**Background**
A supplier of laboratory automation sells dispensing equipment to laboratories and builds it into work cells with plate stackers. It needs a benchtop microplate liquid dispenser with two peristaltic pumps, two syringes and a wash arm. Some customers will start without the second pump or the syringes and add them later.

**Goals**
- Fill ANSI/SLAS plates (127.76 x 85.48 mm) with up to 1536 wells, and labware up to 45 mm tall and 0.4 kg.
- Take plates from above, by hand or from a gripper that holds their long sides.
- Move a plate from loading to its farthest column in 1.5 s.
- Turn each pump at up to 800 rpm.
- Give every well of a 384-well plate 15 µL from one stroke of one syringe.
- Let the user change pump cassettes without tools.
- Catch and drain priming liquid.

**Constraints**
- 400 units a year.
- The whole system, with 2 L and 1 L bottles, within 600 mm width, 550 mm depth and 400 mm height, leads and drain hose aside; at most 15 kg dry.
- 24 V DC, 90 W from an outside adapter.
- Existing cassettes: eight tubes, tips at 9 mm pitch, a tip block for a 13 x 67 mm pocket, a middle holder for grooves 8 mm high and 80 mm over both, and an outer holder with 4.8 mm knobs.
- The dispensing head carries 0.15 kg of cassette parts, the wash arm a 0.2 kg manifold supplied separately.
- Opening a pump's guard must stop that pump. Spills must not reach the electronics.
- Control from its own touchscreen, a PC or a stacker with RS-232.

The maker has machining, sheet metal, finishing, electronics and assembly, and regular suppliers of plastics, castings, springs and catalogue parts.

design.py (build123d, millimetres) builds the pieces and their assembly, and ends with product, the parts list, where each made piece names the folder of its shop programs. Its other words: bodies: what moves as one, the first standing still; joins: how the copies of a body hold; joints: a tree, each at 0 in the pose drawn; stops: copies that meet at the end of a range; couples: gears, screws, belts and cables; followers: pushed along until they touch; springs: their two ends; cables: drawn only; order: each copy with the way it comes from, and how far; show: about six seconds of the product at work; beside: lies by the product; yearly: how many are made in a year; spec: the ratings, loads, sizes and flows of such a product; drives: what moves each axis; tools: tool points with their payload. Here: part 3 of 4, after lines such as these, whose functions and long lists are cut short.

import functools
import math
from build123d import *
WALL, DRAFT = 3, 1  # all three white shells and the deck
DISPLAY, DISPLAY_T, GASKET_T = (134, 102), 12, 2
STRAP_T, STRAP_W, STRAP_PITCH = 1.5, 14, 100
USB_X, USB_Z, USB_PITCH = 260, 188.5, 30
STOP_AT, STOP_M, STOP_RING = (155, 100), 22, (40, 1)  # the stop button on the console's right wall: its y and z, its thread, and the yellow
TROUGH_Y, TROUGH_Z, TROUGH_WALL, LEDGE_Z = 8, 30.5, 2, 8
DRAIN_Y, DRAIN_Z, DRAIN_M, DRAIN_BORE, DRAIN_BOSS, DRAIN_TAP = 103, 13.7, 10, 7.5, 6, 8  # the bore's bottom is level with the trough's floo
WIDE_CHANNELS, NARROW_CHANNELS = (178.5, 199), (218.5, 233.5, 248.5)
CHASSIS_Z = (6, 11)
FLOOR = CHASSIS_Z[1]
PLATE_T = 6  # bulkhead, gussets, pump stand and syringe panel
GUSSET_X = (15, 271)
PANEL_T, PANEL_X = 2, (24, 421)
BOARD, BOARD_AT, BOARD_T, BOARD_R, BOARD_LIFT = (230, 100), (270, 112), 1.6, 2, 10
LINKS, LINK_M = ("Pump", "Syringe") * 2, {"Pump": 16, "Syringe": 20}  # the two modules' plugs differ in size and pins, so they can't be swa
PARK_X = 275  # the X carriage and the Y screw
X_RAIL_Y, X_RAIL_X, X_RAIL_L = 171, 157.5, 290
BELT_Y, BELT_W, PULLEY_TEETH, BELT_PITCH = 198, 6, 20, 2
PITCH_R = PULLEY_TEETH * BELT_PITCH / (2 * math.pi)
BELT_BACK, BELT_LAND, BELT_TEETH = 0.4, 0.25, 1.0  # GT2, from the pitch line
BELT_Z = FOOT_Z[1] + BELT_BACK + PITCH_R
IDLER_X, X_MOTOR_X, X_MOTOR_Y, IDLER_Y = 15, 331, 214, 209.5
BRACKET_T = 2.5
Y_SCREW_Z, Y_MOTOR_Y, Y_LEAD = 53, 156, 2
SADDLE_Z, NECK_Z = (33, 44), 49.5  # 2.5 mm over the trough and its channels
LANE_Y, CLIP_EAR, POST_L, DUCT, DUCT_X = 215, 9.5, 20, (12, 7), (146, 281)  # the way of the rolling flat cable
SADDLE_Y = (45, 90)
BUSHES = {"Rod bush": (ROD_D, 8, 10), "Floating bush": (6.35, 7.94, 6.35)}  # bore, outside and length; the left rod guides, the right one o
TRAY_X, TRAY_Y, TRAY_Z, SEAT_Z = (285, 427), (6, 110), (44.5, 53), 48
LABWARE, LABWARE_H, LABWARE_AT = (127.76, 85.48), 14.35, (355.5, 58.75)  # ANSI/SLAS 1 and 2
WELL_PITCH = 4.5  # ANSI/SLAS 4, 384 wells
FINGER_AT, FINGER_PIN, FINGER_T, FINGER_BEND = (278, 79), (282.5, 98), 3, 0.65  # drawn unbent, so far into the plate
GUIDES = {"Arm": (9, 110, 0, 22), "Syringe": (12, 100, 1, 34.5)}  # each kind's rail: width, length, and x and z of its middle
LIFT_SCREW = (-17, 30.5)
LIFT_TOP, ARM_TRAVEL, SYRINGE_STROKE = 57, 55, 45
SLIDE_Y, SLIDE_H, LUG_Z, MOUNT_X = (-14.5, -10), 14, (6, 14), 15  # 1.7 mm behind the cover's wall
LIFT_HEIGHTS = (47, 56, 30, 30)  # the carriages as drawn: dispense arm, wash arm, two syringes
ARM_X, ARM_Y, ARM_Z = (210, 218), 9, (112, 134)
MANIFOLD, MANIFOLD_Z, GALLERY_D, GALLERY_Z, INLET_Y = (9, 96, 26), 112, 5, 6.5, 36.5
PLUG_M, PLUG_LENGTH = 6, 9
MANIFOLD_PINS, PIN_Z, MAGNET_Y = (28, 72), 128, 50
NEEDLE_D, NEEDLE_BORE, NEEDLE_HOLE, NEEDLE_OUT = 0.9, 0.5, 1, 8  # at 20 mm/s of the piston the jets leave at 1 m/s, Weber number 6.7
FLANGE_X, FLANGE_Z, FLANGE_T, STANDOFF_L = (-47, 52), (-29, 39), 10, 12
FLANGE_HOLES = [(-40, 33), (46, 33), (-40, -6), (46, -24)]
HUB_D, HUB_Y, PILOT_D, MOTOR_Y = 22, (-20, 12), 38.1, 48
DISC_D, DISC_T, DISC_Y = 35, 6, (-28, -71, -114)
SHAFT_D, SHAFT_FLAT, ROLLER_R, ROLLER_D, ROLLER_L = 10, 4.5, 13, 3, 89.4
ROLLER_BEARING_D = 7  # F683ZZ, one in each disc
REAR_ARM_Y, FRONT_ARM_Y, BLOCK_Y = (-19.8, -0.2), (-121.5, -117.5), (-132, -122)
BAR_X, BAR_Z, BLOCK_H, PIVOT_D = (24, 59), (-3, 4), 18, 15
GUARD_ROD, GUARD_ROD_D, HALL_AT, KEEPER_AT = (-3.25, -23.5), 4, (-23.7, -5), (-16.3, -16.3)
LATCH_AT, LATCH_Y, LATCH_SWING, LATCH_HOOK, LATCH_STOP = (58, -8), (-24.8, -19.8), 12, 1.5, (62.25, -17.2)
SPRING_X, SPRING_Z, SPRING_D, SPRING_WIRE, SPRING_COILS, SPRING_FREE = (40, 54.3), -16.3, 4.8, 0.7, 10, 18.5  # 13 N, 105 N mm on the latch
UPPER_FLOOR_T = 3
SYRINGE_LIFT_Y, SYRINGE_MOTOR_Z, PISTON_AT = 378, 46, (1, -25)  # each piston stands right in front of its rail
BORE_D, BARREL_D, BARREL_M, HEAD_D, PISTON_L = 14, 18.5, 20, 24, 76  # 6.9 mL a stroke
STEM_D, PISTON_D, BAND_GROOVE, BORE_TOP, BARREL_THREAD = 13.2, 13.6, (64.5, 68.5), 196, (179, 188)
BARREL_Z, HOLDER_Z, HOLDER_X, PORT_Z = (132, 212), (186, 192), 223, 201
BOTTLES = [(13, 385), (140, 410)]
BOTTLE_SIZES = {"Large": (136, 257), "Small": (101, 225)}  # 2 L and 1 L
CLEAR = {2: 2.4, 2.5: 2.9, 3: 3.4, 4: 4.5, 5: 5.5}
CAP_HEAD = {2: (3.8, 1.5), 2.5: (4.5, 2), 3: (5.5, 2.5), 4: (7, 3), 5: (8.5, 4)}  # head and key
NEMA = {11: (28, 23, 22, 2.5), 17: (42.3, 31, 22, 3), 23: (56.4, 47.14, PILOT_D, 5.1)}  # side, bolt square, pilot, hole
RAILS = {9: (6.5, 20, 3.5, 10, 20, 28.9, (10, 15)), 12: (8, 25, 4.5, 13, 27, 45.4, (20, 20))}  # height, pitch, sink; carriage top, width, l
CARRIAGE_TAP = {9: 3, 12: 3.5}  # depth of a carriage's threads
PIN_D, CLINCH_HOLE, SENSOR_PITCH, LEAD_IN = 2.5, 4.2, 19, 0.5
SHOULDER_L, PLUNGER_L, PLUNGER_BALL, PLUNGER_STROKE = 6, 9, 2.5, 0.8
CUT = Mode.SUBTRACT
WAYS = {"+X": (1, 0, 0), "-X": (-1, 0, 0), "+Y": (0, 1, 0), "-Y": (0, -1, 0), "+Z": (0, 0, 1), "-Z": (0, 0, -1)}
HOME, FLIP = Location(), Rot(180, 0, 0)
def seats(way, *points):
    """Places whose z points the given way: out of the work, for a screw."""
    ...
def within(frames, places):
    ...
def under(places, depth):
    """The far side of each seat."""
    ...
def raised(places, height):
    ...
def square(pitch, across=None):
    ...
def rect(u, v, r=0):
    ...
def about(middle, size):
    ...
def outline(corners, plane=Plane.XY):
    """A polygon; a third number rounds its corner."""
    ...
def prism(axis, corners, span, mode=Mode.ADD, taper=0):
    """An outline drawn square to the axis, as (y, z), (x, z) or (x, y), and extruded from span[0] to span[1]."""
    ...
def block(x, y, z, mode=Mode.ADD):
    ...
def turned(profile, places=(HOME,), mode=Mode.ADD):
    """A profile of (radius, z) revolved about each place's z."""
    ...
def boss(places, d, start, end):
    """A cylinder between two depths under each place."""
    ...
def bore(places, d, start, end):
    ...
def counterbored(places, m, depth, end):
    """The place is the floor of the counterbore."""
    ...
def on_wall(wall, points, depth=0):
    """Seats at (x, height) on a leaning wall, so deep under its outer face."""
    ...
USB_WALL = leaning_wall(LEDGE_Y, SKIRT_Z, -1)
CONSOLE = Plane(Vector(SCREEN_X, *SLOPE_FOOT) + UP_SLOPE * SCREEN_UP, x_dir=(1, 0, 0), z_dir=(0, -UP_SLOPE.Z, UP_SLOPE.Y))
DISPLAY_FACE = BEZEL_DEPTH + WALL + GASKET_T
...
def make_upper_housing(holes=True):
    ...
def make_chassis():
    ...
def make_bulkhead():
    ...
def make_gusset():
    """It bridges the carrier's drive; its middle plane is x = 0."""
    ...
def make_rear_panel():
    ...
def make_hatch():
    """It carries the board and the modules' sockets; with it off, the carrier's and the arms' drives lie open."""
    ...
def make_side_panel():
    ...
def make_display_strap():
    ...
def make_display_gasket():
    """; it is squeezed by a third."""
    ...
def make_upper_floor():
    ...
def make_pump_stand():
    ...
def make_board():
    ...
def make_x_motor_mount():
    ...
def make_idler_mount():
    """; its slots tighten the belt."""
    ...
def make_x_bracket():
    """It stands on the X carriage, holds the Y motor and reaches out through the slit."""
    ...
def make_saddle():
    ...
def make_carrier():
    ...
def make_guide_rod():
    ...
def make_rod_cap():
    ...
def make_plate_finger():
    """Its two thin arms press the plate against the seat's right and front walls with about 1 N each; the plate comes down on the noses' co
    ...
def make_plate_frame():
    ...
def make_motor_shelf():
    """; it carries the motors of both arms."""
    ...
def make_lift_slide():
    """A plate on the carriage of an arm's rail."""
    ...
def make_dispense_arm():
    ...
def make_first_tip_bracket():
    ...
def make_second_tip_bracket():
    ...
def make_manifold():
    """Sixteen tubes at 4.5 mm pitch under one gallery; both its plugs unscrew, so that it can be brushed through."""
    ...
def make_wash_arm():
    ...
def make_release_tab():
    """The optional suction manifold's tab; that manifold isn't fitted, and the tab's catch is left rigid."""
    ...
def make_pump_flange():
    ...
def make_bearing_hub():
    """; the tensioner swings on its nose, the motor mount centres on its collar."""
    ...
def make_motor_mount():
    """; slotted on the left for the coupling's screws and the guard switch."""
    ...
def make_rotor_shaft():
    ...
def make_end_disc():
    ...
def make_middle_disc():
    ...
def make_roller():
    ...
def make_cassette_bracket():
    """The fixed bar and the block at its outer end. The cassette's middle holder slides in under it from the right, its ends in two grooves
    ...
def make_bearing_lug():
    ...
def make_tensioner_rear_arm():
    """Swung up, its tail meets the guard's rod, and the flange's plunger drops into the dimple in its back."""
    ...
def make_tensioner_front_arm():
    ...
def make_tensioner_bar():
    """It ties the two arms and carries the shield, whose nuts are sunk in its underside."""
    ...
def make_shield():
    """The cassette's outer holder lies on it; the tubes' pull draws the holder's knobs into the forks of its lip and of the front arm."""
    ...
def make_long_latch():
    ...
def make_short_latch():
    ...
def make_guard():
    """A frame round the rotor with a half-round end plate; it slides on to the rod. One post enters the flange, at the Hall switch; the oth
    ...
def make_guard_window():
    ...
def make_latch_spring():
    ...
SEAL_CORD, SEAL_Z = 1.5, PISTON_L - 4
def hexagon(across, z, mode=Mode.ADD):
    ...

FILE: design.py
@functools.cache
def make_screw(standard, m, length):
    r, head, key = m / 2, *CAP_HEAD[m]
    shank = [(0, -length), (0.38 * m, -length), (r, 0.12 * m - length)]
    with BuildPart() as screw:
        if standard == "ISO4762":
            turned(shank + [(r, 0), (head / 2, 0), (head / 2, 0.9 * m), (0.45 * head, m), (0, m)])
            hexagon(key, (0.45 * m, m), CUT)
        elif standard == "ISO7380":
            turned(shank + [(r, 0), (0.95 * m, 0), (0.95 * m, 0.08 * m), (0.75 * m, 0.36 * m), (0.42 * m, 0.55 * m), (0, 0.55 * m)])
            hexagon(0.65 * m, (0.2 * m, m), CUT)
        elif standard == "ISO10642":
            turned(shank + [(r, -0.62 * m), (1.12 * m, 0), (0, 0)])
            hexagon(0.65 * m, (-0.4 * m, 0), CUT)
        else:
            turned(shank + [(r, 0), (0, 0)])
            hexagon(r, (-0.5 * m, 0), CUT)
    return screw.part


@functools.cache
def make_tapping_screw(length):
    with BuildPart() as screw:
        turned([(0, -length), (0.3, -length), (1.45, 2.3 - length), (1.45, 0), (2.75, 0), (2.75, 1.4), (1.8, 2.4), (0, 2.4)])
        for a, b in ((2.8, 0.7), (0.7, 2.8)):
            block(about(0, a), about(0, b), (1.1, 3), CUT)
    return screw.part


@functools.cache
def make_ring(inside, outside, low, high):
    with BuildPart() as ring:
        turned(rect((inside / 2, outside / 2), (low, high)))
    return ring.part


@functools.cache
def make_pin(d, length):
    c = 0.1 * d
    with BuildPart() as pin:
        turned([(0, 0), (d / 2 - c, 0), (d / 2, c), (d / 2, length - c), (d / 2 - c, length), (0, length)])
    return pin.part


@functools.cache
def make_magnet(d, length):
    with BuildPart() as magnet:
        turned([(0, 0), (d / 2 - 0.15, 0), (d / 2, 0.2), (d / 2, length - 0.2), (d / 2 - 0.15, length), (0, length)])
    return magnet.part


@functools.cache
def make_nut(m, across, height):
    with BuildPart() as nut:
        hexagon(across, (0, height))
        bore([HOME], m, -height, 0)
    return nut.part


@functools.cache
def make_clinch_stud(length):
    with BuildPart() as stud:
        turned([(0, 0), (1.5, 0), (1.5, length - 0.36), (1.15, length), (0, length)])
    return stud.part


@functools.cache
def make_hall_switch():
    with BuildPart() as switch:
        turned([(0, 0), (2.5, 0), (2.5, 18), (1.5, 20), (0, 20)])
    return switch.part


@functools.cache
def make_clinch_nut():
    with BuildPart() as nut:
        turned([(1.5, -0.9), (2.1, -0.9), (2.1, 0), (3.15, 0), (3.15, 1.5), (1.5, 1.5)])
    return nut.part


@functools.cache
def make_standoff(m, across, length, stud):
    with BuildPart() as standoff:
        hexagon(across, (0, length))
        boss([HOME], m, 0, stud)
        bore([HOME], m, -length, -max(length - 8.5, 1))
    return standoff.part


@functools.cache
def make_foot():
    with BuildPart() as foot:
        turned([(1.6, 0), (6, 0), (5, -6), (3.2, -6), (3.2, -2), (1.6, -2)])
    return foot.part


@functools.cache
def make_shoulder_screw():
    with BuildPart() as screw:
        turned([(0, -SHOULDER_L - 4.5), (1.5, -SHOULDER_L - 4.5), (1.5, -SHOULDER_L), (2, -SHOULDER_L), (2, 0), (3.5, 0), (3.5, 2), (0, 2)])
        hexagon(2, (0.2, 2), CUT)
    return screw.part


def make_thumb_screw():
    """Its tip lies at z = 0."""
    with BuildPart() as screw:
        turned([(0, 0), (1.5, 0), (1.5, 8), (4.5, 8), (5, 8.5), (5, 11.5), (4.5, 12), (0, 12)])
        bore([Rot(0, 0, 20 * k) * Pos(5.2, 0, 0) for k in range(18)], 1, -12, -8)
    return screw.part


@functools.cache
def make_roller_bearing():
    """The outer ring; its flange's seat lies at z = 0."""
    r = ROLLER_BEARING_D / 2
    with BuildPart() as ring:
        turned([(2.5, -2.2), (r - 0.1, -2.2), (r, -2.1), (r, 0), (4.05, 0), (4.05, 0.8), (2.5, 0.8)])
    return ring.part


@functools.cache
def make_rod_bush(inside, outside, length):
    r, rim = inside / 2, outside / 2
    with BuildPart() as bush:
        turned([(r, -length), (rim - 0.3, -length), (rim, 0.5 - length), (rim, 0), (r + 0.3, 0), (r, -0.3)])
    return bush.part


@functools.cache
def make_plunger():
    """The threaded sleeve; its nose lies at z = 0."""
    r = PLUNGER_BALL / 2
    with BuildPart() as sleeve:
        turned([(0, -PLUNGER_L), (1.7, -PLUNGER_L), (2, 0.3 - PLUNGER_L), (2, -0.3), (1.7, 0), (r, 0), (r, -0.15), (r + 0.05, -0.15), (r + 0.05, -5.5), (0, -5.5)])
        block((-3, 3), about(0, 0.6), (-PLUNGER_L, 0.7 - PLUNGER_L), CUT)
    return sleeve.part


@functools.cache
def make_plunger_ball():
    with BuildPart() as ball:
        with Locations((0, 0, PLUNGER_STROKE - PLUNGER_BALL / 2)):
            Sphere(PLUNGER_BALL / 2)
    return ball.part


@functools.cache
def make_gallery_plug():
    with BuildPart() as plug:
        turned([(0, -PLUG_LENGTH), (PLUG_M / 2 - 0.5, -PLUG_LENGTH), (PLUG_M / 2, 0.5 - PLUG_LENGTH), (PLUG_M / 2, 0), (3.8, 0), (3.8, 1), (3.4, 1.4), (0, 1.4)])
        hexagon(2.5, (-1.5, 2), CUT)
    return plug.part


def make_drain_barb():
    """For a hose of 12 mm bore. It is reached from below; with it unscrewed, the trough lifts out."""
    with BuildPart() as barb:
        hexagon(13, (0, 8))
        turned([(0, -DRAIN_BOSS), (DRAIN_M / 2, -DRAIN_BOSS), (DRAIN_M / 2, 8), (6, 8), (6, 14), (6.6, 14), (5.5, 20), (0, 20)])
        bore([HOME], DRAIN_BORE, -20, DRAIN_BOSS)
    return barb.part


@functools.cache
def make_cable_clamp():
    """The screw's ear lies at the origin, and the flat cable runs along x."""
    with BuildPart() as clamp:
        prism("X", [(-3, 0), (CLIP_EAR + 6, 0, 1), (CLIP_EAR + 6, 4, 1), (3.5, 4, 1), (3.5, 2), (-3, 2)], about(0, 8))
        block(about(0, 8), about(CLIP_EAR, 9), about(2, 1.2), CUT)
        bore([HOME], 3.2, -2, 0)
    return clamp.part


def make_cable_duct():
    with BuildPart() as duct:
        block(DUCT_X, about(LANE_Y, DUCT[0]), (FLOOR, FLOOR + DUCT[1]))
        block(DUCT_X, about(LANE_Y, DUCT[0] - 2), (FLOOR + 1, FLOOR + DUCT[1]), CUT)
    return duct.part


@functools.cache
def make_stepper(size, length, shaft):
    """The case; its face lies at z = 0 and its leads leave at +y."""
    side, pitch, pilot, hole = NEMA[size]
    holes = [Pos(a, b, 0) for a, b in square(pitch)]
    with BuildPart() as case:
        block(about(0, side), about(0, side), (-length, 0))
        chamfer(case.edges().filter_by(Axis.Z), side / 10 if size < 23 else 2)
        boss([HOME], pilot - 0.05, -2 if size < 23 else -1.6, 0)
        bore([HOME], shaft + 0.2, -2, 8)
        bore(holes, hole, 0, 4.5 if size < 23 else 5)
        if size == 23:
            for a, b in square(pitch + 8):
                block(about(a, 18), about(b, 18), (-length, -5), CUT)
        block((-5, 5), (side / 2 - 1, side / 2 + 1), (2 - length, 7 - length))
    return case.part


@functools.cache
def make_motor_shaft(d, length, flat=0):
    with BuildPart() as shaft:
        turned([(0, -7.8), (d / 2, -7.8), (d / 2, length - 0.4), (d / 2 - 0.4, length), (0, length)])
        if flat:
            block((-d, d), (-d, 0.5 - d / 2), (length - flat, length), CUT)
    return shaft.part


@functools.cache
def make_lead_nut(d, barrel, flange, thick, long, circle, m):
    """The flange's seat lies at z = 0, the barrel stands above it."""
    with BuildPart() as nut:
        turned([(d / 2 + 0.05, -thick), (flange / 2, -thick), (flange / 2, 0), (barrel / 2, 0), (barrel / 2, long), (d / 2 + 0.05, long)])
        bore([Pos(x, 0, 0) for x in about(0, circle)], m, 0, thick)
    return nut.part


def rail_section(width, play):
    w, h = width / 2 + play, RAILS[width][0]
    half = [(w, -play), (w, 0.45 * h), (w - 0.8, 0.58 * h), (w - 0.8, 0.68 * h), (w, 0.8 * h), (w, h + play)]
    return half + [(-a, b) for a, b in half[::-1]]


@functools.cache
def make_rail(width, length):
    height, _, sink = RAILS[width][:3]
    with BuildPart() as rail:
        prism("X", rail_section(width, 0), about(0, length))
        counterbored(rail_holes(width, length), 3, sink, height)
    return rail.part


@functools.cache
def make_carriage(width):
    top, wide, long, holes = RAILS[width][3:]
    with BuildPart() as carriage:
        block(about(0, long - 10), about(0, wide), (width / 4, top))
        block(about(0, long), about(0, wide - 0.6), (width / 4, top - 0.4))
        prism("X", rail_section(width, 0.1), about(0, long), CUT)
        bore([Pos(a, b, top) for a, b in square(*holes)], 3, 0, CARRIAGE_TAP[width])
    return carriage.part


def toothed_wheel(z):
    r = PITCH_R - BELT_LAND
    turned([(0, z - 4.5), (8, z - 4.5), (8, z - 3.5), (r, z - 3.5), (r, z + 3.5), (8, z + 3.5), (8, z + 4.5), (0, z + 4.5)])
    bore([Rot(0, 0, 360 * (k + 0.5) / PULLEY_TEETH) * Pos(r - 0.15, 0, z) for k in range(PULLEY_TEETH)], 1.2, -3.5, 3.5)


PULLEY_SCREW = X_MOTOR * seats("-Y", (0, -2, X_MOTOR_Y - BELT_Y - 8))[0]


def make_pulley():
    z = X_MOTOR_Y - BELT_Y
    with BuildPart() as pulley:
        toothed_wheel(z)
        boss([HOME], 16, 4.5 - z, 11.5 - z)
        bore([HOME], 5, -30, 0)
        bore([X_MOTOR.inverse() * PULLEY_SCREW], 3, -7, 1)
    return pulley.part


def make_idler_wheel():
    with BuildPart() as wheel:
        toothed_wheel(IDLER_Y - BELT_Y)
        bore([HOME], 7.1, -30, 0)
    return wheel.part


def make_idler_hub():
    z = IDLER_Y - BELT_Y
    with BuildPart() as hub:
        turned([(2.55, 0), (5, 0), (5, z - 4.8), (3.5, z - 4.8), (3.5, z + 4.8), (5, z + 4.8), (5, z + 5.5), (2.55, z + 5.5)])
    return hub.part


def belt_point(s, h):
    """(x, z) so far along the belt from under the idler, and h outside its pitch line."""
    run, arc = X_MOTOR_X - IDLER_X, math.pi * PITCH_R
    back, s = divmod(s, run + arc)
    a = max(s - run, 0) / PITCH_R
    x, z = min(s, run) - run / 2 + (PITCH_R + h) * math.sin(a), -(PITCH_R + h) * math.cos(a)
    return (IDLER_X + X_MOTOR_X) / 2 + x * (-1) ** back, BELT_Z + z * (-1) ** back


def make_belt():
    count = 2 * (X_MOTOR_X - IDLER_X) // BELT_PITCH + PULLEY_TEETH
    tooth = [(-0.6, BELT_LAND), (-0.3, BELT_TEETH - 0.05), (0.3, BELT_TEETH - 0.05), (0.6, BELT_LAND)]
    with BuildPart() as belt:
        with BuildSketch(Plane.XZ.offset(-BELT_Y)):
            with Locations(((IDLER_X + X_MOTOR_X) / 2, BELT_Z)):
                SlotCenterToCenter(X_MOTOR_X - IDLER_X, 2 * (PITCH_R + BELT_BACK))
            Polygon(*[belt_point((k + 0.5) * BELT_PITCH + u, -h) for k in range(count) for u, h in tooth], align=None, mode=CUT)
        extrude(amount=BELT_W / 2, both=True)
    return belt.part


def make_belt_clamp():
    """Its ribs lie between the belt's teeth."""
    with BuildPart() as clamp:
        prism("Z", rect(about(PARK_X, 18), about(BELT_Y, 19), 2), (CLAMP_Z, CLAMP_Z + 3))
        for k in range(-4, 5):
            block(about(PARK_X + k * BELT_PITCH, 0.7), about(BELT_Y, BELT_W + 1), (CLAMP_Z + BELT_LAND - BELT_TEETH, CLAMP_Z))
        bore(CLAMP_SCREWS, CLEAR[3], 0, 3)
    return clamp.part


COUPLING_SCREWS = seats("-X", (-3.5, 19, 0), (-2.675, 34, 0))


@functools.cache
def make_coupling():
    """A slit beam coupling; it holds the spacer against the rear bearing's inner ring."""
    y = HUB_Y[1] + 2
    with BuildPart() as coupling:
        turned([(4, y), (9.5, y), (9.5, 23), (8.5, 23), (8.5, 30), (9.5, 30), (9.5, 39), (3.175, 39), (3.175, 26), (4, 26)], [AXIS])
        bore(COUPLING_SCREWS, 3, -8, 1)
    return coupling.part


@functools.cache
def make_home_switch():
    with BuildPart() as switch:
        block((-12, 12), (-3, 3), (0, 3))
        for x in ((-6, -1.75), (1.75, 6)):
            block(x, (-3, 3), (3, 11))
        bore(SENSOR_EARS, 3.2, 0, 3)
    return switch.part


def make_display():
    """Touch glass at z = 0, the computer behind it."""
    with BuildPart() as display:
        prism("Z", rect(about(0, DISPLAY[0]), about(0, DISPLAY[1]), 2), (-DISPLAY_T, 0))
        block((-40, 40), (-35, 35), (-DISPLAY_T - 14, -DISPLAY_T))
        bore([Pos(x, y, -DISPLAY_T) for x, y in square(STRAP_PITCH, 80)], 3, -6, 0)
    return display.part


@functools.cache
def make_usb_socket():
    """USB type A, behind its panel at z = 0."""
    with BuildPart() as usb:
        prism("Z", rect((-18, 18), (-4.5, 4.5), 3), (-7, 0))
        block((-9, 9), (-4.5, 4.5), (-22, -7))
        block((-7.2, 7.2), (-3.4, 3.4), (0, 1.5))
        block(about(0, 12.5), about(0, 5.1), (-8, 2), CUT)
        block((-5.5, 5.5), (0.2, 2), (-8, 1))
        bore([Pos(x, 0, 0) for x in about(0, USB_PITCH)], 3, 0, 7)
    return usb.part


def make_computer_socket():
    """USB type B, behind its panel at z = 0."""
    with BuildPart() as usb:
        prism("Z", rect((-18, 18), (-4.5, 4.5), 3), (-7, 0))
        block((-9, 9), (-7, 7), (-22, 0))
        block(about(0, 12), about(0, 11), (0, 1.5))
        prism("Z", [(-4.2, -3.9), (4.2, -3.9), (4.2, 2.4), (2.8, 3.9), (-2.8, 3.9), (-4.2, 2.4)], (-8, 2), CUT)
        block(about(0, 5.6), about(0, 3.2), (-8, 1))
        bore([Pos(x, 0, 0) for x in about(0, USB_PITCH)], 3, 0, 7)
    return usb.part


def make_serial_socket():
    """D-sub with nine contacts, behind its panel at z = 0."""
    with BuildPart() as serial:
        prism("Z", rect(about(0, 31), about(0, 12.5), 1), (-5, 0))
        block((-9, 9), (-5.5, 5.5), (-18, -5))
        prism("Z", [(-7.2, -3.9, 2), (7.2, -3.9, 2), (8.6, 3.9, 2), (-8.6, 3.9, 2)], (0, 6))
        bore([Pos(1.385 * k, 1.42 * (-1) ** k, 6) for k in range(-4, 5)], 1.1, 0, 5)
        bore(SERIAL_EARS, 3, 0, 5)
    return serial.part


def make_dc_socket():
    with BuildPart() as jack:
        turned([(0, -13), (3.25, -13), (3.25, -8), (4, -8), (4, 0), (5, 0), (5, 2), (2.8, 2), (2.8, -7), (1.25, -7), (1.25, 1), (0, 1)])
    return jack.part


def make_stop_button():
    """Its flange's seat lies at z = 0, its terminals at the inner end."""
    with BuildPart() as button:
        turned([(0, -44), (10.5, -44), (10.5, -15), (11, -14), (11, 0), (14, 0), (14, 5), (9, 5), (9, 11), (15, 11), (15, 20), (11, 24), (0, 24)])
    return button.part


def make_power_switch():
    with BuildPart() as switch:
        block((-9.5, 9.5), about(0, 12.7), (-11, 0))
        block(about(0, 21), about(0, 15), (0, 2))
        prism("Y", [(-8.3, 2), (8.3, 2), (8.3, 5), (0, 3), (-8.3, 3)], (-5, 5))
        for x in (-3.5, 3.5):
            block(about(x, 0.8), about(0, 4.8), (-17, -11))
    return switch.part


@functools.cache
def make_module_socket(m):
    r = m / 2
    with BuildPart() as socket:
        turned([(0, -14), (r, -14), (r, 0), (r + 1.5, 0), (r + 1.5, 2), (r - 0.5, 2), (r - 0.5, 8), (r - 2, 8), (r - 2, 2), (0, 2)])
    return socket.part


@functools.cache
def make_module_plug(m):
    r = m / 2
    with BuildPart() as plug:
        turned([(0, 2), (r - 2, 2), (r - 2, 8), (r + 1, 8), (r + 1, 16), (r - 1, 17), (r - 1, 28), (4.5, 34), (0, 34)])
    return plug.part


@functools.cache
def make_barb(m, nose):
    """A hose barb for 4 mm tube, with a captive seal under its collar; with a nose, it holds a valve."""
    with BuildPart() as barb:
        turned([(1.25, -5), (m / 2, -5), (m / 2, 0), (4.2, 0), (4.2, 3 + nose), (2, 3 + nose), (2, 7 + nose), (2.5, 7 + nose), (1.7, 11 + nose), (1.25, 11 + nose)])
    return barb.part


@functools.cache
def make_piston_seal():
    with BuildPart() as seal:
        Torus(BORE_D / 2 - 1.25 + SEAL_CORD / 2, SEAL_CORD / 2)
    return seal.part

@functools.cache
def make_piston_band():
    with BuildPart() as band:
        turned(rect((BORE_D / 2 - 1, BORE_D / 2 - 0.02), (0, BAND_GROOVE[1] - BAND_GROOVE[0])))
        prism("X", [(-2.5, 0), (-1.5, 0), (2.5, 4), (1.5, 4)], (0, BORE_D), CUT)
    return band.part


def make_bottle(d, height):
    r, neck = d / 2, height - 25
    with BuildPart() as bottle:
        turned([(0, 0), (r, 0, 10), (r, neck - 0.62 * d + 18, 45), (21, neck - 12, 8), (21, neck), (22.5, neck), (22.5, height - 4), (17, height - 4), (17, neck - 14, 9), (r - 3, neck - 0.62 * d + 17, 42), (r - 3, 4, 8), (0, 4)])
    return bottle.part


def make_bottle_cap(height):
    """GL45, with a barb, a dip tube and a vent; its top lies at z = 0."""
    with BuildPart() as cap:
        turned([(0, 0), (26, 0, 2), (26, -25), (22.5, -25), (22.5, -4), (0, -4)])
        turned([(1.5, 12 - height), (3, 12 - height), (3, 0), (4.5, 0), (4.5, 6), (2.2, 6), (2.7, 12), (1.8, 16), (1.5, 16)], [DIP_TUBE])
        bore([DIP_TUBE], 3, -1, 5)
        bore([Pos(0, 12, 0)], 1.5, -8, 5)
    return cap.part


def make_microplate():
    """384 wells, to ANSI/SLAS 1, 2 and 4."""
    rim = outline(rect(about(0, LABWARE[0] - 2), about(0, LABWARE[1] - 2), 2.2)).wire()
    wells = [Wire.make_circle(1.7).moved(p) for p in GridLocations(WELL_PITCH, WELL_PITCH, 24, 16)]
    with BuildPart() as plate:
        prism("Z", rect(about(0, LABWARE[0]), about(0, LABWARE[1]), 3.2), (0, 2.5))
        extrude(Face(rim, wells).moved(Pos(0, 0, 2.5)), LABWARE_H - 2.5, dir=(0, 0, 1), clean=False)
    return plate.part


# ================================================================ copies and order of assembly
# Set screws, the idler's axle, and all screws in metal on the rotors, lifts and carrier go in with medium threadlocker.
COPIES, BODIES, JOINS = {}, {"frame": []}, []
SCREW_KINDS = {"Cap": "ISO4762", "Button": "ISO7380", "Countersunk": "ISO10642", "Set": "ISO4026"}


def direction(place, way=(0, 0, 1)):
    return [round(v, 5) + 0 for v in (place * Pos(*way)).position - place.position]


def point(place, *at):
    return [round(v, 3) for v in (place * Pos(*at or (0, 0, 0))).position]


def last(piece):
    return f"{piece}-{len(COPIES[piece])}"


class Steps(list):
    """Steps of assembly, with places and ways given in one frame."""

    def __init__(self, frame=HOME, body="frame"):
        self.frame, self.body = frame, body

    def copy(self, piece, place=HOME, body=None):
        COPIES.setdefault(piece, []).append(self.frame * place)
        BODIES.setdefault(body or self.body, []).append(last(piece))
        return last(piece)

    def move(self, names, way, travel=300):
        """way: an axis by its name, or straight moves from the place outward."""
        if isinstance(way, str):
            self.append({"put": names, "from": direction(self.frame, WAYS[way]), "travel": travel})
        else:
            self.append({"put": names, "path": [direction(self.frame, step) for step in way]})

    def put(self, piece, places=(HOME,), way=None, travel=300, body=None, join=None):
        """Without a way, each copy comes along its own z."""
        names = [self.copy(piece, p, body) for p in places]
        JOINS.extend([name, *join] for name in names if join)
        if way:
            self.move(names, way, travel)
        else:
            ways = [direction(self.frame * p) for p in places]
            for w in dict.fromkeys(map(tuple, ways)):
                self.append({"put": [n for n, v in zip(names, ways) if tuple(v) == w], "from": list(w), "travel": travel})
        return names

    def screw(self, kind, m, length, places, body=None):
        places = raised(places, length) if kind == "Set" else places
        return self.put(f"{kind} screw M{m}x{length}", places, travel=length + 2, body=body)

    def fit(self, name, group, way, travel=300):
        self.append({"group": name, "steps": list(group)})
        self.move(["@" + name], way, travel)

    def motor(self, piece, place, rotor, way=None, travel=300):
        names = [self.copy(piece, place), self.copy(piece + " shaft", place, rotor)]
        self.move(names, way or [direction(place, (0, 0, -travel))], travel)

    def sensor(self, place, length=8):
        self.put("Home switch", [place], "+Z", 15)
        self.screw("Button", 3, length, within([place], SENSOR_EARS))

    def feet(self, places, length):
        self.put("Foot", places, "-Z")
        self.screw("Button", 3, length, under(places, 2))

    def socket(self, k, panel):
        self.put(LINKS[k] + " socket", [SOCKETS[k]])
        self.put(LINKS[k] + " socket nut", under([SOCKETS[k]], panel), travel=20)

    def bearing(self, kind, place, seat, shaft, way=1):
        rings = [self.copy(kind + " bearing outer ring", place), self.copy(kind + " bearing inner ring", place, shaft)]
        JOINS.append([rings[0], seat, "press"])
        self.move(rings, [direction(place, (0, 0, 30 * way))])

    def plunger(self, place, pressed=0, body=None):
        self.move([self.copy("Plunger", place), self.copy("Plunger ball", place * Pos(0, 0, -pressed), body)], [direction(place, (0, 0, -20))])

    def cable_clamp(self, places):
        self.put("Cable clamp", places, travel=15)
        self.screw("Button", 3, 6, raised(places, 2))


def deck_steps():
    s = Steps()
    s.put("Deck")
    s.put("Deck mat", join=("Deck-1", "glue"))
    s.put("Trough", join=("Deck-1", "rests"))
    s.put("Drain barb", DRAIN, [direction(DRAIN[0], (0, 0, 8)), (0, 0, -40)])
    return s


def carrier_steps():
    s = Steps(body="carrier")
    s.put("Carrier")
    s.put("Y nut", [Y_MOTOR * Pos(0, 0, Y_MOTOR_Y - TRAY_Y[1])], "+Y")
    s.screw("Cap", 2, 8, Y_NUT_SCREWS)
    s.put("Dowel 2.5x24", raised(Y_FLAG, -5), join=("Carrier-1", "press"))
    s.put("Dowel 2.5x6", seats("+Z", (*FINGER_PIN, TRAY_Z[0])), join=("Carrier-1", "press"))
    s.put("Plate finger")
    s.screw("Button", 3, 6, seats("+Z", (*FINGER_AT, SEAT_Z + FINGER_T)))
    s.put("Plate frame")
    s.screw("Cap", 3, 12, FRAME_SCREWS)
    saddle = Steps(body="saddle")
    saddle.put("Saddle")
    for way, y in zip(("-Y", "+Y"), SADDLE_Y):
        for name, (x, z) in BUSH_AT.items():
            saddle.put(name, seats(way, (x, y, z)), travel=11, join=("Saddle-1", "press"))
    saddle.sensor(Y_SENSOR)
    s.fit("saddle", saddle, "-Z")
    s.put("Guide rod", RODS)
    s.put("Thumb screw", ROD_CLAMPS[:1])
    s.screw("Set", 3, 3, ROD_CLAMPS[1:])
    s.put("Rod cap", RODS)
    return s


def carrier_drive_steps(s):
    s.put("X rail", [Pos(X_RAIL_X, X_RAIL_Y, FLOOR)])
    s.screw("Cap", 3, 8, X_RAIL_SCREWS)
    s.put("X carriage", [Pos(PARK_X, X_RAIL_Y, FLOOR)], "+X", body="saddle")
    s.sensor(X_SENSOR, 6)
    s.put("End stop", END_STOPS)
    s.screw("Button", 3, 10, raised(END_STOPS, 6))
    bracket = Steps(body="saddle")
    bracket.put("X bracket")
    bracket.put("Dowel 2.5x10", X_CARRIAGE_PINS, join=("X bracket-1", "press"))
    s.fit("X bracket", bracket, "+Z")
    s.body = "saddle"
    s.screw("Cap", 3, 6, X_CARRIAGE_SCREWS)
    s.motor("Y motor", Y_MOTOR_CASE, "Y screw")
    s.screw("Cap", 2.5, 10, Y_MOTOR_SCREWS)
    s.fit("carrier", carrier_steps(), "-Y")
    s.put("Dowel 3x12", raised(NECK_DOWEL, NECK_Z - SADDLE_Z[1] - 12), join=("X bracket-1", "glue"))  # a slip fit with retaining compound: no press acts on the carriage
    s.screw("Countersunk", 4, 16, NECK_SCREWS)
    s.body = "frame"
    drive = Steps()
    drive.put("X motor mount")
    drive.motor("X motor", X_MOTOR, "X pulley")
    drive.screw("Cap", 3, 6, X_MOTOR_SCREWS)
    drive.put("Pulley", [X_MOTOR], body="X pulley")
    drive.screw("Set", 3, 5, [PULLEY_SCREW], "X pulley")
    s.fit("X drive", drive, "+Z")
    s.put("Washer M4", X_MOUNT_SCREWS, travel=10)
    s.screw("Cap", 4, 8, raised(X_MOUNT_SCREWS, 0.8))
    idler = Steps()
    idler.put("Idler mount")
    idler.move([idler.copy("Idler hub", IDLER), idler.copy("Idler wheel", IDLER, "idler")], "-Y")
    idler.screw("Button", 5, 25, raised([IDLER], IDLER_Y - BELT_Y + 5.5))
    idler.put("Nut M5", under([IDLER], BRACKET_T))
    s.fit("idler", idler, "+Z")
    s.put("Washer M4", IDLER_MOUNT_SCREWS, travel=10)
    s.screw("Cap", 4, 8, raised(IDLER_MOUNT_SCREWS, 0.8))
    s.append({"put": [s.copy("Belt")], "in_place": "wound"})
    s.put("Belt clamp", way=[(0, 0, 1), (0, 30, 0), (0, 0, 100)], body="saddle")
    s.screw("Cap", 3, 8, CLAMP_SCREWS, "saddle")
    s.put("Cable duct", join=("Chassis-1", "glue"))
    s.cable_clamp([CABLE_ANCHOR])
    s.body = "saddle"
    s.put("Cable post", [CABLE_POST])
    s.cable_clamp(raised([CABLE_POST], POST_L))
    s.body = "frame"


LIFT_BODIES = ["dispense arm", "wash arm", "rear piston", "front piston"]


def slide_steps(k, piece):
    """All pins go into a slide on the bench, flush with the face that lies on the anvil."""
    s = Steps(SLIDES[k], LIFT_BODIES[k])
    slide, = s.put(piece)
    s.put("Dowel 2.5x18", raised(LIFT_FLAG, LUG_Z[0] - LUG_Z[1]), join=(slide, "press"))  # it breaks the beam 3 mm under the top of the travel
    return s


def arm_steps(k, arm):
    s = slide_steps(k, "Lift slide")
    s.put("Dowel 2.5x10", raised(MOUNT_DOWEL, SLIDE_Y[1] - SLIDE_Y[0] - 10), join=(last("Lift slide"), "press"))
    s.fit(s.body + " end", arm, "-Y")
    s.screw("Cap", 3, 12, MOUNT_SCREWS)
    return s


def lift_steps(s, kind, slides):
    """Two lifts on one wall; slides: the steps that build each lift's slide."""
    guide, head, shelf, shelf_screw = {"Arm": ("Lift", "Button", "Motor shelf", 8), "Syringe": ("Syringe", "Cap", "Syringe shelf", 12)}[kind]
    for k, group in slides.items():
        wall, slide = Steps(LIFTS[k]), Steps(SLIDES[k], LIFT_BODIES[k])
        wall.put(guide + " rail", [LIFT_RAILS[kind]])
        wall.screw("Cap", 3, 8, LIFT_RAIL_SCREWS[kind])
        wall.fit(slide.body, group, [(0, 0, LIFT_TOP + 0.5 - LIFT_HEIGHTS[k]), (0, -200, 0)])
        wall.put(guide + " carriage", [LIFT_RAILS[kind] * Pos(LIFT_HEIGHTS[k] - GUIDES[kind][3], 0, 0)], "+Z", body=slide.body)
        wall.sensor(LIFT_SENSOR)
        slide.screw(head, 3, 6, SLIDE_SCREWS[kind])
        slide.put(kind + " nut", [Pos(*LIFT_SCREW, LUG_Z[0])], "-Z")
        slide.screw("Cap", 3, 12, NUT_SCREWS)
        s += wall + slide
    first = Steps(LIFTS[min(slides)])
    first.put(shelf, way="+Y")
    first.screw("Cap", 4, shelf_screw, SHELF_SCREWS[kind])
    s += first
    for k in slides:
        wall = Steps(LIFTS[k])
        wall.motor(kind + " motor", Pos(*LIFT_SCREW, 0), LIFT_BODIES[k] + " screw")
        wall.screw("Cap", 3, 6, LIFT_MOTOR_SCREWS[kind])
        s += wall


def standoff_steps(s, pump):
    s.put("Flange standoff", within([pump], seats("-Y", *[(x, FLANGE_T + STANDOFF_L, z) for x, z in FLANGE_HOLES])))


def bulkhead_steps():
    s, dispense, wash = Steps(), Steps(body="dispense arm"), Steps(body="wash arm")
    dispense.put("Dispense arm")
    dispense.put("Dowel 6x24", raised(ARM_PINS, ARM_X[0] - ARM_X[1]), join=("Dispense arm-1", "press"))
    dispense.put("Magnet 6x3", seats("+X", (ARM_X[1] - 3, MAGNET_Y, PIN_Z)), join=("Dispense arm-1", "glue"))
    wash.put("Wash arm")
    wash.put("Dowel 3x12", raised(WASH_PINS, -6), join=("Wash arm-1", "press"))
    wash.put("Release tab", way="-Y")
    wash.screw("Cap", 3, 12, raised(TAB_SCREW, -4))
    s.put("Bulkhead")
    lift_steps(s, "Arm", {k: arm_steps(k, arm) for k, arm in enumerate((dispense, wash))})
    standoff_steps(s, PUMPS[0])
    s.put("Gusset", [Pos(x, 0, 0) for x in GUSSET_X], "+Y")
    s.screw("Cap", 3, 12, GUSSET_SCREWS)
    return s


def rear_panel_steps():
    s, t = Steps(), FLOOR - CHASSIS_Z[0] + PANEL_T
    s.put("Rear panel")
    nuts = under(PANEL_SCREWS, t) + under(ROOF_SCREWS[2:], UPPER_FLOOR_T + WALL + PANEL_T) + under(COVER_SCREWS, WALL + PANEL_T) + under(HATCH_SCREWS, 2 * PANEL_T)
    s.put("Clinch nut", nuts, travel=10, join=("Rear panel-1", "press"))
    return s


def hatch_steps():
    s = Steps()
    s.put("Hatch", [HATCH_PLACE])
    s.put("Board standoff", raised(BOARD_POSTS, -BOARD_LIFT - PANEL_T), "+Y", join=("Hatch-1", "press"))
    for k in (0, 1):
        s.socket(k, PANEL_T)
    s.put("Board", [BOARD_PLACE])
    s.screw("Button", 3, 6, raised(BOARD_POSTS, BOARD_T))
    return s


def side_panel_steps():
    s = Steps()
    s.put("Side panel")
    s.put("Clinch nut", under(SIDE_PANEL_SCREWS, FLOOR - CHASSIS_Z[0] + PANEL_T), travel=10, join=("Side panel-1", "press"))
    s.put("Power switch", [PORTS["switch"]], join=("Side panel-1", "snap"))
    s.put("DC socket", [PORTS["jack"]])
    s.put("DC socket nut", under([PORTS["jack"]], PANEL_T))
    s.put("USB socket", raised([SIDE_USB], -PANEL_T), "-X")
    s.put("Computer socket", raised([SIDE_USB_B], -PANEL_T), "-X")
    s.screw("Button", 3, 8, SIDE_USB_SCREWS)
    s.put("Serial socket", raised([SIDE_SERIAL], -PANEL_T), "-X")
    s.put("Jack post", within([SIDE_SERIAL], SERIAL_EARS))
    return s


def cover_steps():
    s, screen = Steps(), CONSOLE.offset(-DISPLAY_FACE).location
    s.put("Cover")
    s.put("Display gasket", [screen], "-Z", join=("Cover-1", "glue"))
    display = Steps()
    display.put("Display", [screen])
    display.put("Display strap", STRAPS, "-Z")
    display.screw("Button", 3, 6, within(STRAPS, STRAP_HOLES))
    s.fit("display", display, "-Z")
    s.put("Tapping screw 2.9x9.5", within(STRAPS, STRAP_ENDS))
    s.put("USB socket", on_wall(USB_WALL, [(USB_X, USB_Z)], WALL), [(0, 4, 0), (0, 0, -300)])
    s.screw("Button", 3, 8, USB_SCREWS)
    s.put("Stop ring", [STOP_BUTTON])  # after the display, whose way in the button would bar
    s.put("Stop button", raised([STOP_BUTTON], STOP_RING[1]))
    s.put("Stop button nut", under([STOP_BUTTON], WALL), travel=50)
    return s


PUMP_NAMES = ["primary", "secondary"]
ROLLER_Y = (DISC_Y[0] + DISC_Y[2]) / 2 + ROLLER_L / 2
ROLLERS = [DISCS[0] * seat * Pos(0, 0, DISC_Y[0] - DISC_T / 2 - ROLLER_Y) for seat in ROLLER_SEATS]
SPRING_SEAT = seats("+X", (SPRING_X[0], sum(LATCH_Y) / 2, SPRING_Z))[0]
HALL = seats("+Y", (HALL_AT[0], 3.2, HALL_AT[1]))[0]
DETENT_PRESSED = PLUNGER_STROKE + REAR_ARM_Y[1]
PUMP_BEARINGS = {"Rear": AXIS * Pos(0, 0, HUB_Y[1] - 5), "Front": AXIS * Pos(0, 0, BLOCK_Y[0])}


def rotor_steps(pump, name):
    s, rollers = Steps(pump, name + " rotor"), [f"{name} roller {n}" for n in range(1, len(ROLLERS) + 1)]
    s.put("Rotor shaft", [AXIS])
    for k, (piece, place) in enumerate(zip(("End disc", "Middle disc", "End disc"), DISCS), 1):
        disc, front = Steps(pump, s.body), k == len(DISCS)
        seat, = disc.put(piece, [place])
        for where, roller in zip(within([place], ROLLER_SEATS), rollers[::-1] if front else rollers):
            disc.bearing("Roller", where, seat, roller)
        if front:  # two discs already hold the rollers in line
            s.move([s.copy("Roller", p, roller) for p, roller in zip(ROLLERS, rollers)], "-Y")
        s.fit(f"{name} disc {k}", disc, "-Y")
        s.screw("Set", 3, 10, within([place], DISC_SCREW))
    return s


def pump_steps(k):
    pump, name = PUMPS[k], PUMP_NAMES[k]
    s, rotor, tensioner = Steps(pump), name + " rotor", name + " tensioner"
    flange, = s.put("Pump flange")
    hub, = s.put("Bearing hub", [AXIS], join=(flange, "press"))
    s.put("Dowel 3x12", raised(BRACKET_DOWEL, -4), join=(flange, "press"))
    s.put("Guard rod", seats("-Y", (GUARD_ROD[0], FLANGE_T, GUARD_ROD[1])), join=(flange, "press"))
    s.put("Guard keeper", raised(KEEPER, -FLANGE_T), join=(flange, "press"))
    s.put("Hall switch", [HALL])
    s.put("Thin nut M5", raised([HALL], FLANGE_T - 3.2))
    s.bearing("Rear", PUMP_BEARINGS["Rear"], hub, rotor)
    swing = Steps(pump, tensioner)
    swing.put("Tensioner bar")
    shield = Steps(pump, tensioner)
    shield.put("Shield")
    shield.put("Clinch stud", under(SHIELD_STUDS, 0), "+Z", join=(last("Shield"), "press"))
    swing.fit(name + " shield", shield, "+Z")
    swing.put("Nut M3", SHIELD_NUTS)
    swing.put("Tensioner rear arm", way="+Y")
    swing.screw("Cap", 3, 12, REAR_BAR_SCREWS)
    swing.screw("Cap", 3, 6, TAIL_SCREW)
    s.fit(tensioner, swing, "-Y")
    s.fit(rotor, rotor_steps(pump, name), "-Y")
    s.put("Tensioner front arm", way="-Y", body=tensioner)
    s.screw("Countersunk", 2.5, 10, FRONT_BAR_SCREWS, tensioner)
    bracket = Steps(pump)
    bar, = bracket.put("Cassette bracket")
    bracket.put("Dowel 2.5x10", LATCH_PIN, join=(bar, "press"))
    bracket.put("Dowel 3x12", raised(LUG_DOWELS, -7), join=(bar, "press"))
    lug, = bracket.put("Bearing lug", way="-X")
    bracket.screw("Cap", 4, 16, LUG_SCREWS)
    bracket.put("Thrust washer", raised([AXIS], BLOCK_Y[1]))
    s.fit(name + " bracket", bracket, "-Y")
    s.screw("Cap", 4, 16, BRACKET_SCREWS)
    s.plunger(DETENT[0], DETENT_PRESSED, name + " detent")
    s.put("Latch spring", [SPRING_SEAT])
    s.put(("Long latch", "Short latch")[k], way="+Y", body=name + " latch")
    s.put("Washer M4", raised(LATCH_PIVOT, -0.8))
    s.put("Shoulder screw", LATCH_PIVOT)
    s.bearing("Front", PUMP_BEARINGS["Front"], lug, rotor, -1)
    nose = under([PUMP_BEARINGS["Front"]], 0)
    s.put("Washer M3", nose, body=rotor)
    s.screw("Button", 3, 6, raised(nose, 0.5), rotor)
    s.put("Shaft spacer", raised([AXIS], HUB_Y[1]), body=rotor)
    s.put("Coupling", way="+Y", body=rotor)
    s.put("Motor mount", way="+Y")
    s.motor("Pump motor", PUMP_MOTOR, rotor)
    s.screw("Cap", 4, 50, PUMP_MOTOR_SCREWS)
    s.screw("Set", 3, 5, COUPLING_SCREWS, rotor)
    return s


def mount_pump(s, k):
    name = PUMP_NAMES[k]
    s.fit(name + " pump", pump_steps(k), "-Y")
    s.screw("Cap", 4, 12, within(PUMPS[k:k + 1], FLANGE_SCREWS))
    guard = Steps(PUMPS[k], name + " guard")
    frame, = guard.put("Guard")
    guard.put("Guard window", way="-X", join=(frame, "glue"))
    guard.put("Magnet 4x3", seats("+Y", (HALL_AT[0], -0.5, HALL_AT[1])), join=(frame, "glue"))
    guard.put("Magnet 6x3", KEEPER, "+Y", join=(frame, "glue"))
    s.fit(guard.body, guard, "-Y")


def upper_module_steps():
    s = Steps()
    s.put("Upper floor")
    s.put("Pump stand")
    s.screw("Countersunk", 3, 10, STAND_SCREWS)
    standoff_steps(s, PUMPS[1])
    s.socket(2, UPPER_FLOOR_T)
    return s


def manifold_steps(place):
    s, (w, _, h) = Steps(place, "dispense arm"), MANIFOLD
    manifold, = s.put("Manifold")
    s.put("Needle", NEEDLES, join=(manifold, "glue"))
    s.put("Gallery plug", GALLERY_ENDS)
    s.put("Magnet 6x9", seats("+X", (-w / 2, MAGNET_Y - LABWARE_AT[1], PIN_Z - MANIFOLD_Z)), join=(manifold, "glue"))
    s.put("Manifold barb", [Pos(0, INLET_Y, h)])
    return s


def tip_bracket_steps(k, piece):
    s = Steps(body="dispense arm")
    s.put(piece)
    for place in TIP_CATCHES[k]:
        s.plunger(place)
    return s


def tool_steps(s):
    s.body = "dispense arm"
    s.fit("first tips", tip_bracket_steps(0, "First tip bracket"), "-Y")
    s.screw("Countersunk", 3, 12, TIP_SCREWS)
    s.fit("second tips", tip_bracket_steps(1, "Second tip bracket"), "-Y")
    s.screw("Cap", 3, 10, WRAP_SCREWS)
    s.screw("Cap", 3, 25, SIDE_SCREWS)
    for k, place in enumerate(MANIFOLDS):
        held = last("Magnet 6x9") if k else "Magnet 6x3-1"
        s.fit(f"manifold {k + 1}", manifold_steps(place), [(17.5 - 9 * k, 0, 0), (0, -200, 0)])
        JOINS.append([last("Magnet 6x9"), held, "magnet"])
    s.body = "frame"


def piston_steps(k):
    s, foot = slide_steps(k, "Syringe slide"), Pos(*PISTON_AT, SLIDE_H)
    s.put("Piston", [foot])
    s.put("Shoulder screw", under([foot], SHOULDER_L))
    s.put("Piston band", raised([foot], BAND_GROOVE[0]))
    s.put("Piston seal", raised([foot], SEAL_Z))
    return s


def syringe_module_steps():
    s, panel = Steps(), Steps()
    panel.put("Syringe panel")
    lift_steps(panel, "Syringe", {k: piston_steps(k) for k in (2, 3)})
    panel.socket(3, PLATE_T)
    barrels = Steps()
    barrels.put("Syringe holder")
    barrels.put("Syringe barrel", SYRINGES)
    barrels.put("Barrel nut", under(SYRINGES, -HOLDER_Z[0]))  # tightened last, with the pistons raised
    panel.fit("barrels", barrels, "+Z")
    panel.screw("Cap", 3, 12, HOLDER_SCREWS)
    panel.put("Inlet valve", within(SYRINGES, [SIDE_PORT]), travel=8)
    panel.put("Outlet valve", within(SYRINGES, [TOP_PORT]), travel=8)  # on top, so that air leaves first
    bracket = Steps()
    bracket.put("Tube bracket")
    bracket.put("Tube clip", way="-Y")
    bracket.screw("Button", 3, 8, CLIP_SCREWS)
    panel.fit("tube bracket", bracket, "+Z")
    panel.screw("Button", 3, 6, TUBE_BRACKET_SCREWS)
    s.put("Module floor")
    s.put("Clinch nut", raised(MODULE_FEET, PANEL_T) + under(MODULE_SCREWS, WALL + PANEL_T), travel=10, join=("Module floor-1", "press"))
    s.feet(MODULE_FEET, 6)
    s.fit("syringes", panel, "+Z")
    s.screw("Cap", 3, 8, MODULE_PANEL_SCREWS)
    s.put("Module housing", way="+X")
    s.screw("Countersunk", 3, 8, MODULE_SCREWS)
    return s


def all_steps():
    s = Steps()
    s.put("Chassis")
    s.put("Dowel 2.5x6", X_RAIL_PINS, join=("Chassis-1", "press"))
    s.put("Dowel 3x12", LEG_PIN + LEG_DOWEL, join=("Chassis-1", "press"))
    s.feet(FEET, 6)
    s.fit("deck", deck_steps(), "+Z")
    s.put("Tapping screw 2.9x13", DECK_SCREWS)
    carrier_drive_steps(s)
    s.fit("bulkhead", bulkhead_steps(), "+Z")
    s.screw("Cap", 3, 12, LEG_SCREWS)
    s.fit("rear panel", rear_panel_steps(), "+Y")
    s.fit("side panel", side_panel_steps(), "+X")
    s.screw("Cap", 3, 10, PANEL_SCREWS + SIDE_PANEL_SCREWS)
    s.fit("cover", cover_steps(), "+Z")
    s.screw("Countersunk", 3, 8, COVER_SCREWS)
    tool_steps(s)
    mount_pump(s, 0)
    s.fit("hatch", hatch_steps(), "+Y")  # every lead is plugged in while the hatch still lies behind the instrument
    s.screw("Button", 3, 6, HATCH_SCREWS)
    s.fit("upper module", upper_module_steps(), "+Z")
    s.screw("Cap", 3, 12, ROOF_SCREWS)
    mount_pump(s, 1)
    s.put("Upper housing")
    s.screw("Countersunk", 3, 6, UPPER_SCREWS)
    for piece, middles in (("Wide channel", WIDE_CHANNELS), ("Narrow channel", NARROW_CHANNELS)):
        s.put(piece, [Pos(x, 0, TROUGH_Z) for x in middles], [(0, 0, 20), (0, -200, 0)], join=("Trough-1", "rests"))
    s.put("Microplate", [Pos(*LABWARE_AT, SEAT_Z)], body="carrier", join=("Carrier-1", "rests"))
    s.fit("syringe module", syringe_module_steps(), "+Z")
    for link, socket in zip(LINKS, SOCKETS):
        s.put(link + " plug", [socket], travel=8)
    for (size, (_, height)), at in zip(BOTTLE_SIZES.items(), BOTTLES):
        s.put(size + " bottle", [Pos(*at, 0)])
        s.put(size + " bottle cap", [Pos(*at, height)])
    return s


ORDER = all_steps()


if __name__ == "__main__":
    assembly = Compound(children=[
        *[place * make_chassis() for place in COPIES["Chassis"]],  # Chassis
        *[place * make_foot() for place in COPIES["Foot"]],  # Foot
        *[place * make_deck() for place in COPIES["Deck"]],  # Deck
        *[place * make_deck_mat() for place in COPIES["Deck mat"]],  # Deck mat
        *[place * make_trough() for place in COPIES["Trough"]],  # Trough
        *[place * make_drain_barb() for place in COPIES["Drain barb"]],  # Drain barb
        *[place * make_rail(12, X_RAIL_L) for place in COPIES["X rail"]],  # X rail
        *[place * make_carriage(12) for place in COPIES["X carriage"]],  # X carriage
        *[place * make_home_switch() for place in COPIES["Home switch"]],  # Home switch
        *[place * make_ring(3.1, 7, 0, 6) for place in COPIES["End stop"]],  # End stop
        *[place * make_x_bracket() for place in COPIES["X bracket"]],  # X bracket
        *[place * make_stepper(11, 32, 5) for place in COPIES["Y motor"]],  # Y motor
        *[place * make_motor_shaft(5, 63) for place in COPIES["Y motor shaft"]],  # Y motor shaft
        *[place * make_carrier() for place in COPIES["Carrier"]],  # Carrier
        *[place * make_lead_nut(5, 7, 15, 3, 6, 11, 2) for place in COPIES["Y nut"]],  # Y nut
        *[place * make_plate_finger() for place in COPIES["Plate finger"]],  # Plate finger
        *[place * make_plate_frame() for place in COPIES["Plate frame"]],  # Plate frame
        *[place * make_saddle() for place in COPIES["Saddle"]],  # Saddle
        *[place * make_rod_bush(*BUSHES["Rod bush"]) for place in COPIES["Rod bush"]],  # Rod bush
        *[place * make_rod_bush(*BUSHES["Floating bush"]) for place in COPIES["Floating bush"]],  # Floating bush
        *[place * make_guide_rod() for place in COPIES["Guide rod"]],  # Guide rod
        *[place * make_thumb_screw() for place in COPIES["Thumb screw"]],  # Thumb screw
        *[place * make_rod_cap() for place in COPIES["Rod cap"]],  # Rod cap

        *[place * make_x_motor_mount() for place in COPIES["X motor mount"]],  # X motor mount
        *[place * make_stepper(17, 34, 5) for place in COPIES["X motor"]],  # X motor
        *[place * make_motor_shaft(5, 21, 16) for place in COPIES["X motor shaft"]],  # X motor shaft
        *[place * make_pulley() for place in COPIES["Pulley"]],  # Pulley
        *[place * make_ring(4.3, 9, 0, 0.8) for place in COPIES["Washer M4"]],  # Washer M4
        *[place * make_idler_mount() for place in COPIES["Idler mount"]],  # Idler mount
        *[place * make_idler_hub() for place in COPIES["Idler hub"]],  # Idler hub
        *[place * make_idler_wheel() for place in COPIES["Idler wheel"]],  # Idler wheel
        *[place * make_nut(5, 8, 4.7) for place in COPIES["Nut M5"]],  # Nut M5
        *[place * make_belt() for place in COPIES["Belt"]],  # Belt
        *[place * make_belt_clamp() for place in COPIES["Belt clamp"]],  # Belt clamp
        *[place * make_cable_duct() for place in COPIES["Cable duct"]],  # Cable duct
        *[place * make_cable_clamp() for place in COPIES["Cable clamp"]],  # Cable clamp
        *[place * make_standoff(3, 5.5, POST_L, 6) for place in COPIES["Cable post"]],  # Cable post
        *[place * make_dispense_arm() for place in COPIES["Dispense arm"]],  # Dispense arm
        *[place * make_magnet(6, 3) for place in COPIES["Magnet 6x3"]],  # Magnet 6x3
        *[place * make_wash_arm() for place in COPIES["Wash arm"]],  # Wash arm
        *[place * make_release_tab() for place in COPIES["Release tab"]],  # Release tab
        *[place * make_bulkhead() for place in COPIES["Bulkhead"]],  # Bulkhead
        *[place * make_rail(*GUIDES["Arm"][:2]) for place in COPIES["Lift rail"]],  # Lift rail
        *[place * make_lift_slide() for place in COPIES["Lift slide"]],  # Lift slide
        *[place * make_carriage(9) for place in COPIES["Lift carriage"]],  # Lift carriage
        *[place * make_lead_nut(8, 10.2, 22, 3.5, 8, 16, 3) for place in COPIES["Arm nut"]],  # Arm nut
        *[place * make_motor_shelf() for place in COPIES["Motor shelf"]],  # Motor shelf
        *[place * make_stepper(17, 20, 8) for place in COPIES["Arm motor"]],  # Arm motor
        *[place * make_motor_shaft(8, 76) for place in COPIES["Arm motor shaft"]],  # Arm motor shaft
        *[place * make_standoff(4, 7, STANDOFF_L, 5.5) for place in COPIES["Flange standoff"]],  # Flange standoff
        *[place * make_gusset() for place in COPIES["Gusset"]],  # Gusset
        *[place * make_rear_panel() for place in COPIES["Rear panel"]],  # Rear panel
        *[place * make_clinch_nut() for place in COPIES["Clinch nut"]],  # Clinch nut
        *[place * make_side_panel() for place in COPIES["Side panel"]],  # Side panel
        *[place * make_power_switch() for place in COPIES["Power switch"]],  # Power switch
        *[place * make_dc_socket() for place in COPIES["DC socket"]],  # DC socket
        *[place * make_nut(8, 11, 2) for place in COPIES["DC socket nut"]],  # DC socket nut
        *[place * make_usb_socket() for place in COPIES["USB socket"]],  # USB socket
        *[place * make_computer_socket() for place in COPIES["Computer socket"]],  # Computer socket
        *[place * make_serial_socket() for place in COPIES["Serial socket"]],  # Serial socket
        *[place * make_standoff(3, 4.75, 5, 6) for place in COPIES["Jack post"]],  # Jack post
        *[place * make_cover() for place in COPIES["Cover"]],  # Cover
        *[place * make_display_gasket() for place in COPIES["Display gasket"]],  # Display gasket
        *[place * make_display() for place in COPIES["Display"]],  # Display
        *[place * make_display_strap() for place in COPIES["Display strap"]],  # Display strap
        *[place * make_ring(STOP_M + 0.4, STOP_RING[0], 0, STOP_RING[1]) for place in COPIES["Stop ring"]],  # Stop ring
        *[place * make_stop_button() for place in COPIES["Stop button"]],  # Stop button
        *[place * make_nut(STOP_M, 27, 3) for place in COPIES["Stop button nut"]],  # Stop button nut
        *[place * make_hatch() for place in COPIES["Hatch"]],  # Hatch
        *[place * make_ring(3, CLINCH_HOLE, 0, PANEL_T + BOARD_LIFT) for place in COPIES["Board standoff"]],  # Board standoff
        *[place * make_module_socket(LINK_M["Pump"]) for place in COPIES["Pump socket"]],  # Pump socket
        *[place * make_module_socket(LINK_M["Syringe"]) for place in COPIES["Syringe socket"]],  # Syringe socket
        *[place * make_nut(LINK_M["Pump"], 19, 2) for place in COPIES["Pump socket nut"]],  # Pump socket nut
        *[place * make_nut(LINK_M["Syringe"], 24, 2) for place in COPIES["Syringe socket nut"]],  # Syringe socket nut
        *[place * make_board() for place in COPIES["Board"]],  # Board
        *[place * make_first_tip_bracket() for place in COPIES["First tip bracket"]],  # First tip bracket
        *[place * make_second_tip_bracket() for place in COPIES["Second tip bracket"]],  # Second tip bracket
        *[place * make_plunger() for place in COPIES["Plunger"]],  # Plunger
        *[place * make_plunger_ball() for place in COPIES["Plunger ball"]],  # Plunger ball
        *[place * make_manifold() for place in COPIES["Manifold"]],  # Manifold
        *[place * make_ring(NEEDLE_BORE, NEEDLE_D, NEEDLE_OUT - 12, NEEDLE_OUT) for place in COPIES["Needle"]],  # Needle
        *[place * make_gallery_plug() for place in COPIES["Gallery plug"]],  # Gallery plug
        *[place * make_magnet(6, 9) for place in COPIES["Magnet 6x9"]],  # Magnet 6x9
        *[place * make_barb(5, 0) for place in COPIES["Manifold barb"]],  # Manifold barb
        *[place * make_pump_flange() for place in COPIES["Pump flange"]],  # Pump flange
        *[place * make_bearing_hub() for place in COPIES["Bearing hub"]],  # Bearing hub
        *[place * make_pin(GUARD_ROD_D, 60) for place in COPIES["Guard rod"]],  # Guard rod
        *[place * make_pin(6, FLANGE_T) for place in COPIES["Guard keeper"]],  # Guard keeper
        *[place * make_hall_switch() for place in COPIES["Hall switch"]],  # Hall switch
        *[place * make_nut(5, 8, 2.7) for place in COPIES["Thin nut M5"]],  # Thin nut M5
        *[place * make_ring(10.8, 16, 0, 5) for place in COPIES["Rear bearing outer ring"]],  # Rear bearing outer ring
        *[place * make_ring(8, 10.6, 0, 5) for place in COPIES["Rear bearing inner ring"]],  # Rear bearing inner ring
        *[place * make_tensioner_bar() for place in COPIES["Tensioner bar"]],  # Tensioner bar
        *[place * make_shield() for place in COPIES["Shield"]],  # Shield
        *[place * make_clinch_stud(8) for place in COPIES["Clinch stud"]],  # Clinch stud
        *[place * make_nut(3, 5.5, 2.4) for place in COPIES["Nut M3"]],  # Nut M3
        *[place * make_tensioner_rear_arm() for place in COPIES["Tensioner rear arm"]],  # Tensioner rear arm
        *[place * make_rotor_shaft() for place in COPIES["Rotor shaft"]],  # Rotor shaft
        *[place * make_end_disc() for place in COPIES["End disc"]],  # End disc
        *[place * make_roller_bearing() for place in COPIES["Roller bearing outer ring"]],  # Roller bearing outer ring
        *[place * make_ring(ROLLER_D, 4.8, -2.2, 0.8) for place in COPIES["Roller bearing inner ring"]],  # Roller bearing inner ring
        *[place * make_middle_disc() for place in COPIES["Middle disc"]],  # Middle disc
        *[place * make_roller() for place in COPIES["Roller"]],  # Roller
        *[place * make_tensioner_front_arm() for place in COPIES["Tensioner front arm"]],  # Tensioner front arm
        *[place * make_cassette_bracket() for place in COPIES["Cassette bracket"]],  # Cassette bracket
        *[place * make_latch_spring() for place in COPIES["Latch spring"]],  # Latch spring
        *[place * make_long_latch() for place in COPIES["Long latch"]],  # Long latch
        *[place * make_shoulder_screw() for place in COPIES["Shoulder screw"]],  # Shoulder screw
        *[place * make_bearing_lug() for place in COPIES["Bearing lug"]],  # Bearing lug
        *[place * make_ring(PIVOT_D, 19, 0, 0.5) for place in COPIES["Thrust washer"]],  # Thrust washer
        *[place * make_ring(7.1, 11, 0, 5) for place in COPIES["Front bearing outer ring"]],  # Front bearing outer ring
        *[place * make_ring(5, 6.9, 0, 5) for place in COPIES["Front bearing inner ring"]],  # Front bearing inner ring
        *[place * make_ring(3.2, 7, 0, 0.5) for place in COPIES["Washer M3"]],  # Washer M3
        *[place * make_ring(8.05, 10, 0, 2) for place in COPIES["Shaft spacer"]],  # Shaft spacer
        *[place * make_coupling() for place in COPIES["Coupling"]],  # Coupling
        *[place * make_motor_mount() for place in COPIES["Motor mount"]],  # Motor mount
        *[place * make_stepper(23, 56, 6.35) for place in COPIES["Pump motor"]],  # Pump motor
        *[place * make_motor_shaft(6.35, 21, 16) for place in COPIES["Pump motor shaft"]],  # Pump motor shaft
        *[place * make_guard() for place in COPIES["Guard"]],  # Guard
        *[place * make_guard_window() for place in COPIES["Guard window"]],  # Guard window
        *[place * make_magnet(4, 3) for place in COPIES["Magnet 4x3"]],  # Magnet 4x3
        *[place * make_upper_floor() for place in COPIES["Upper floor"]],  # Upper floor
        *[place * make_pump_stand() for place in COPIES["Pump stand"]],  # Pump stand
        *[place * make_short_latch() for place in COPIES["Short latch"]],  # Short latch
        *[place * make_upper_housing() for place in COPIES["Upper housing"]],  # Upper housing
        *[place * make_wide_channel() for place in COPIES["Wide channel"]],  # Wide channel
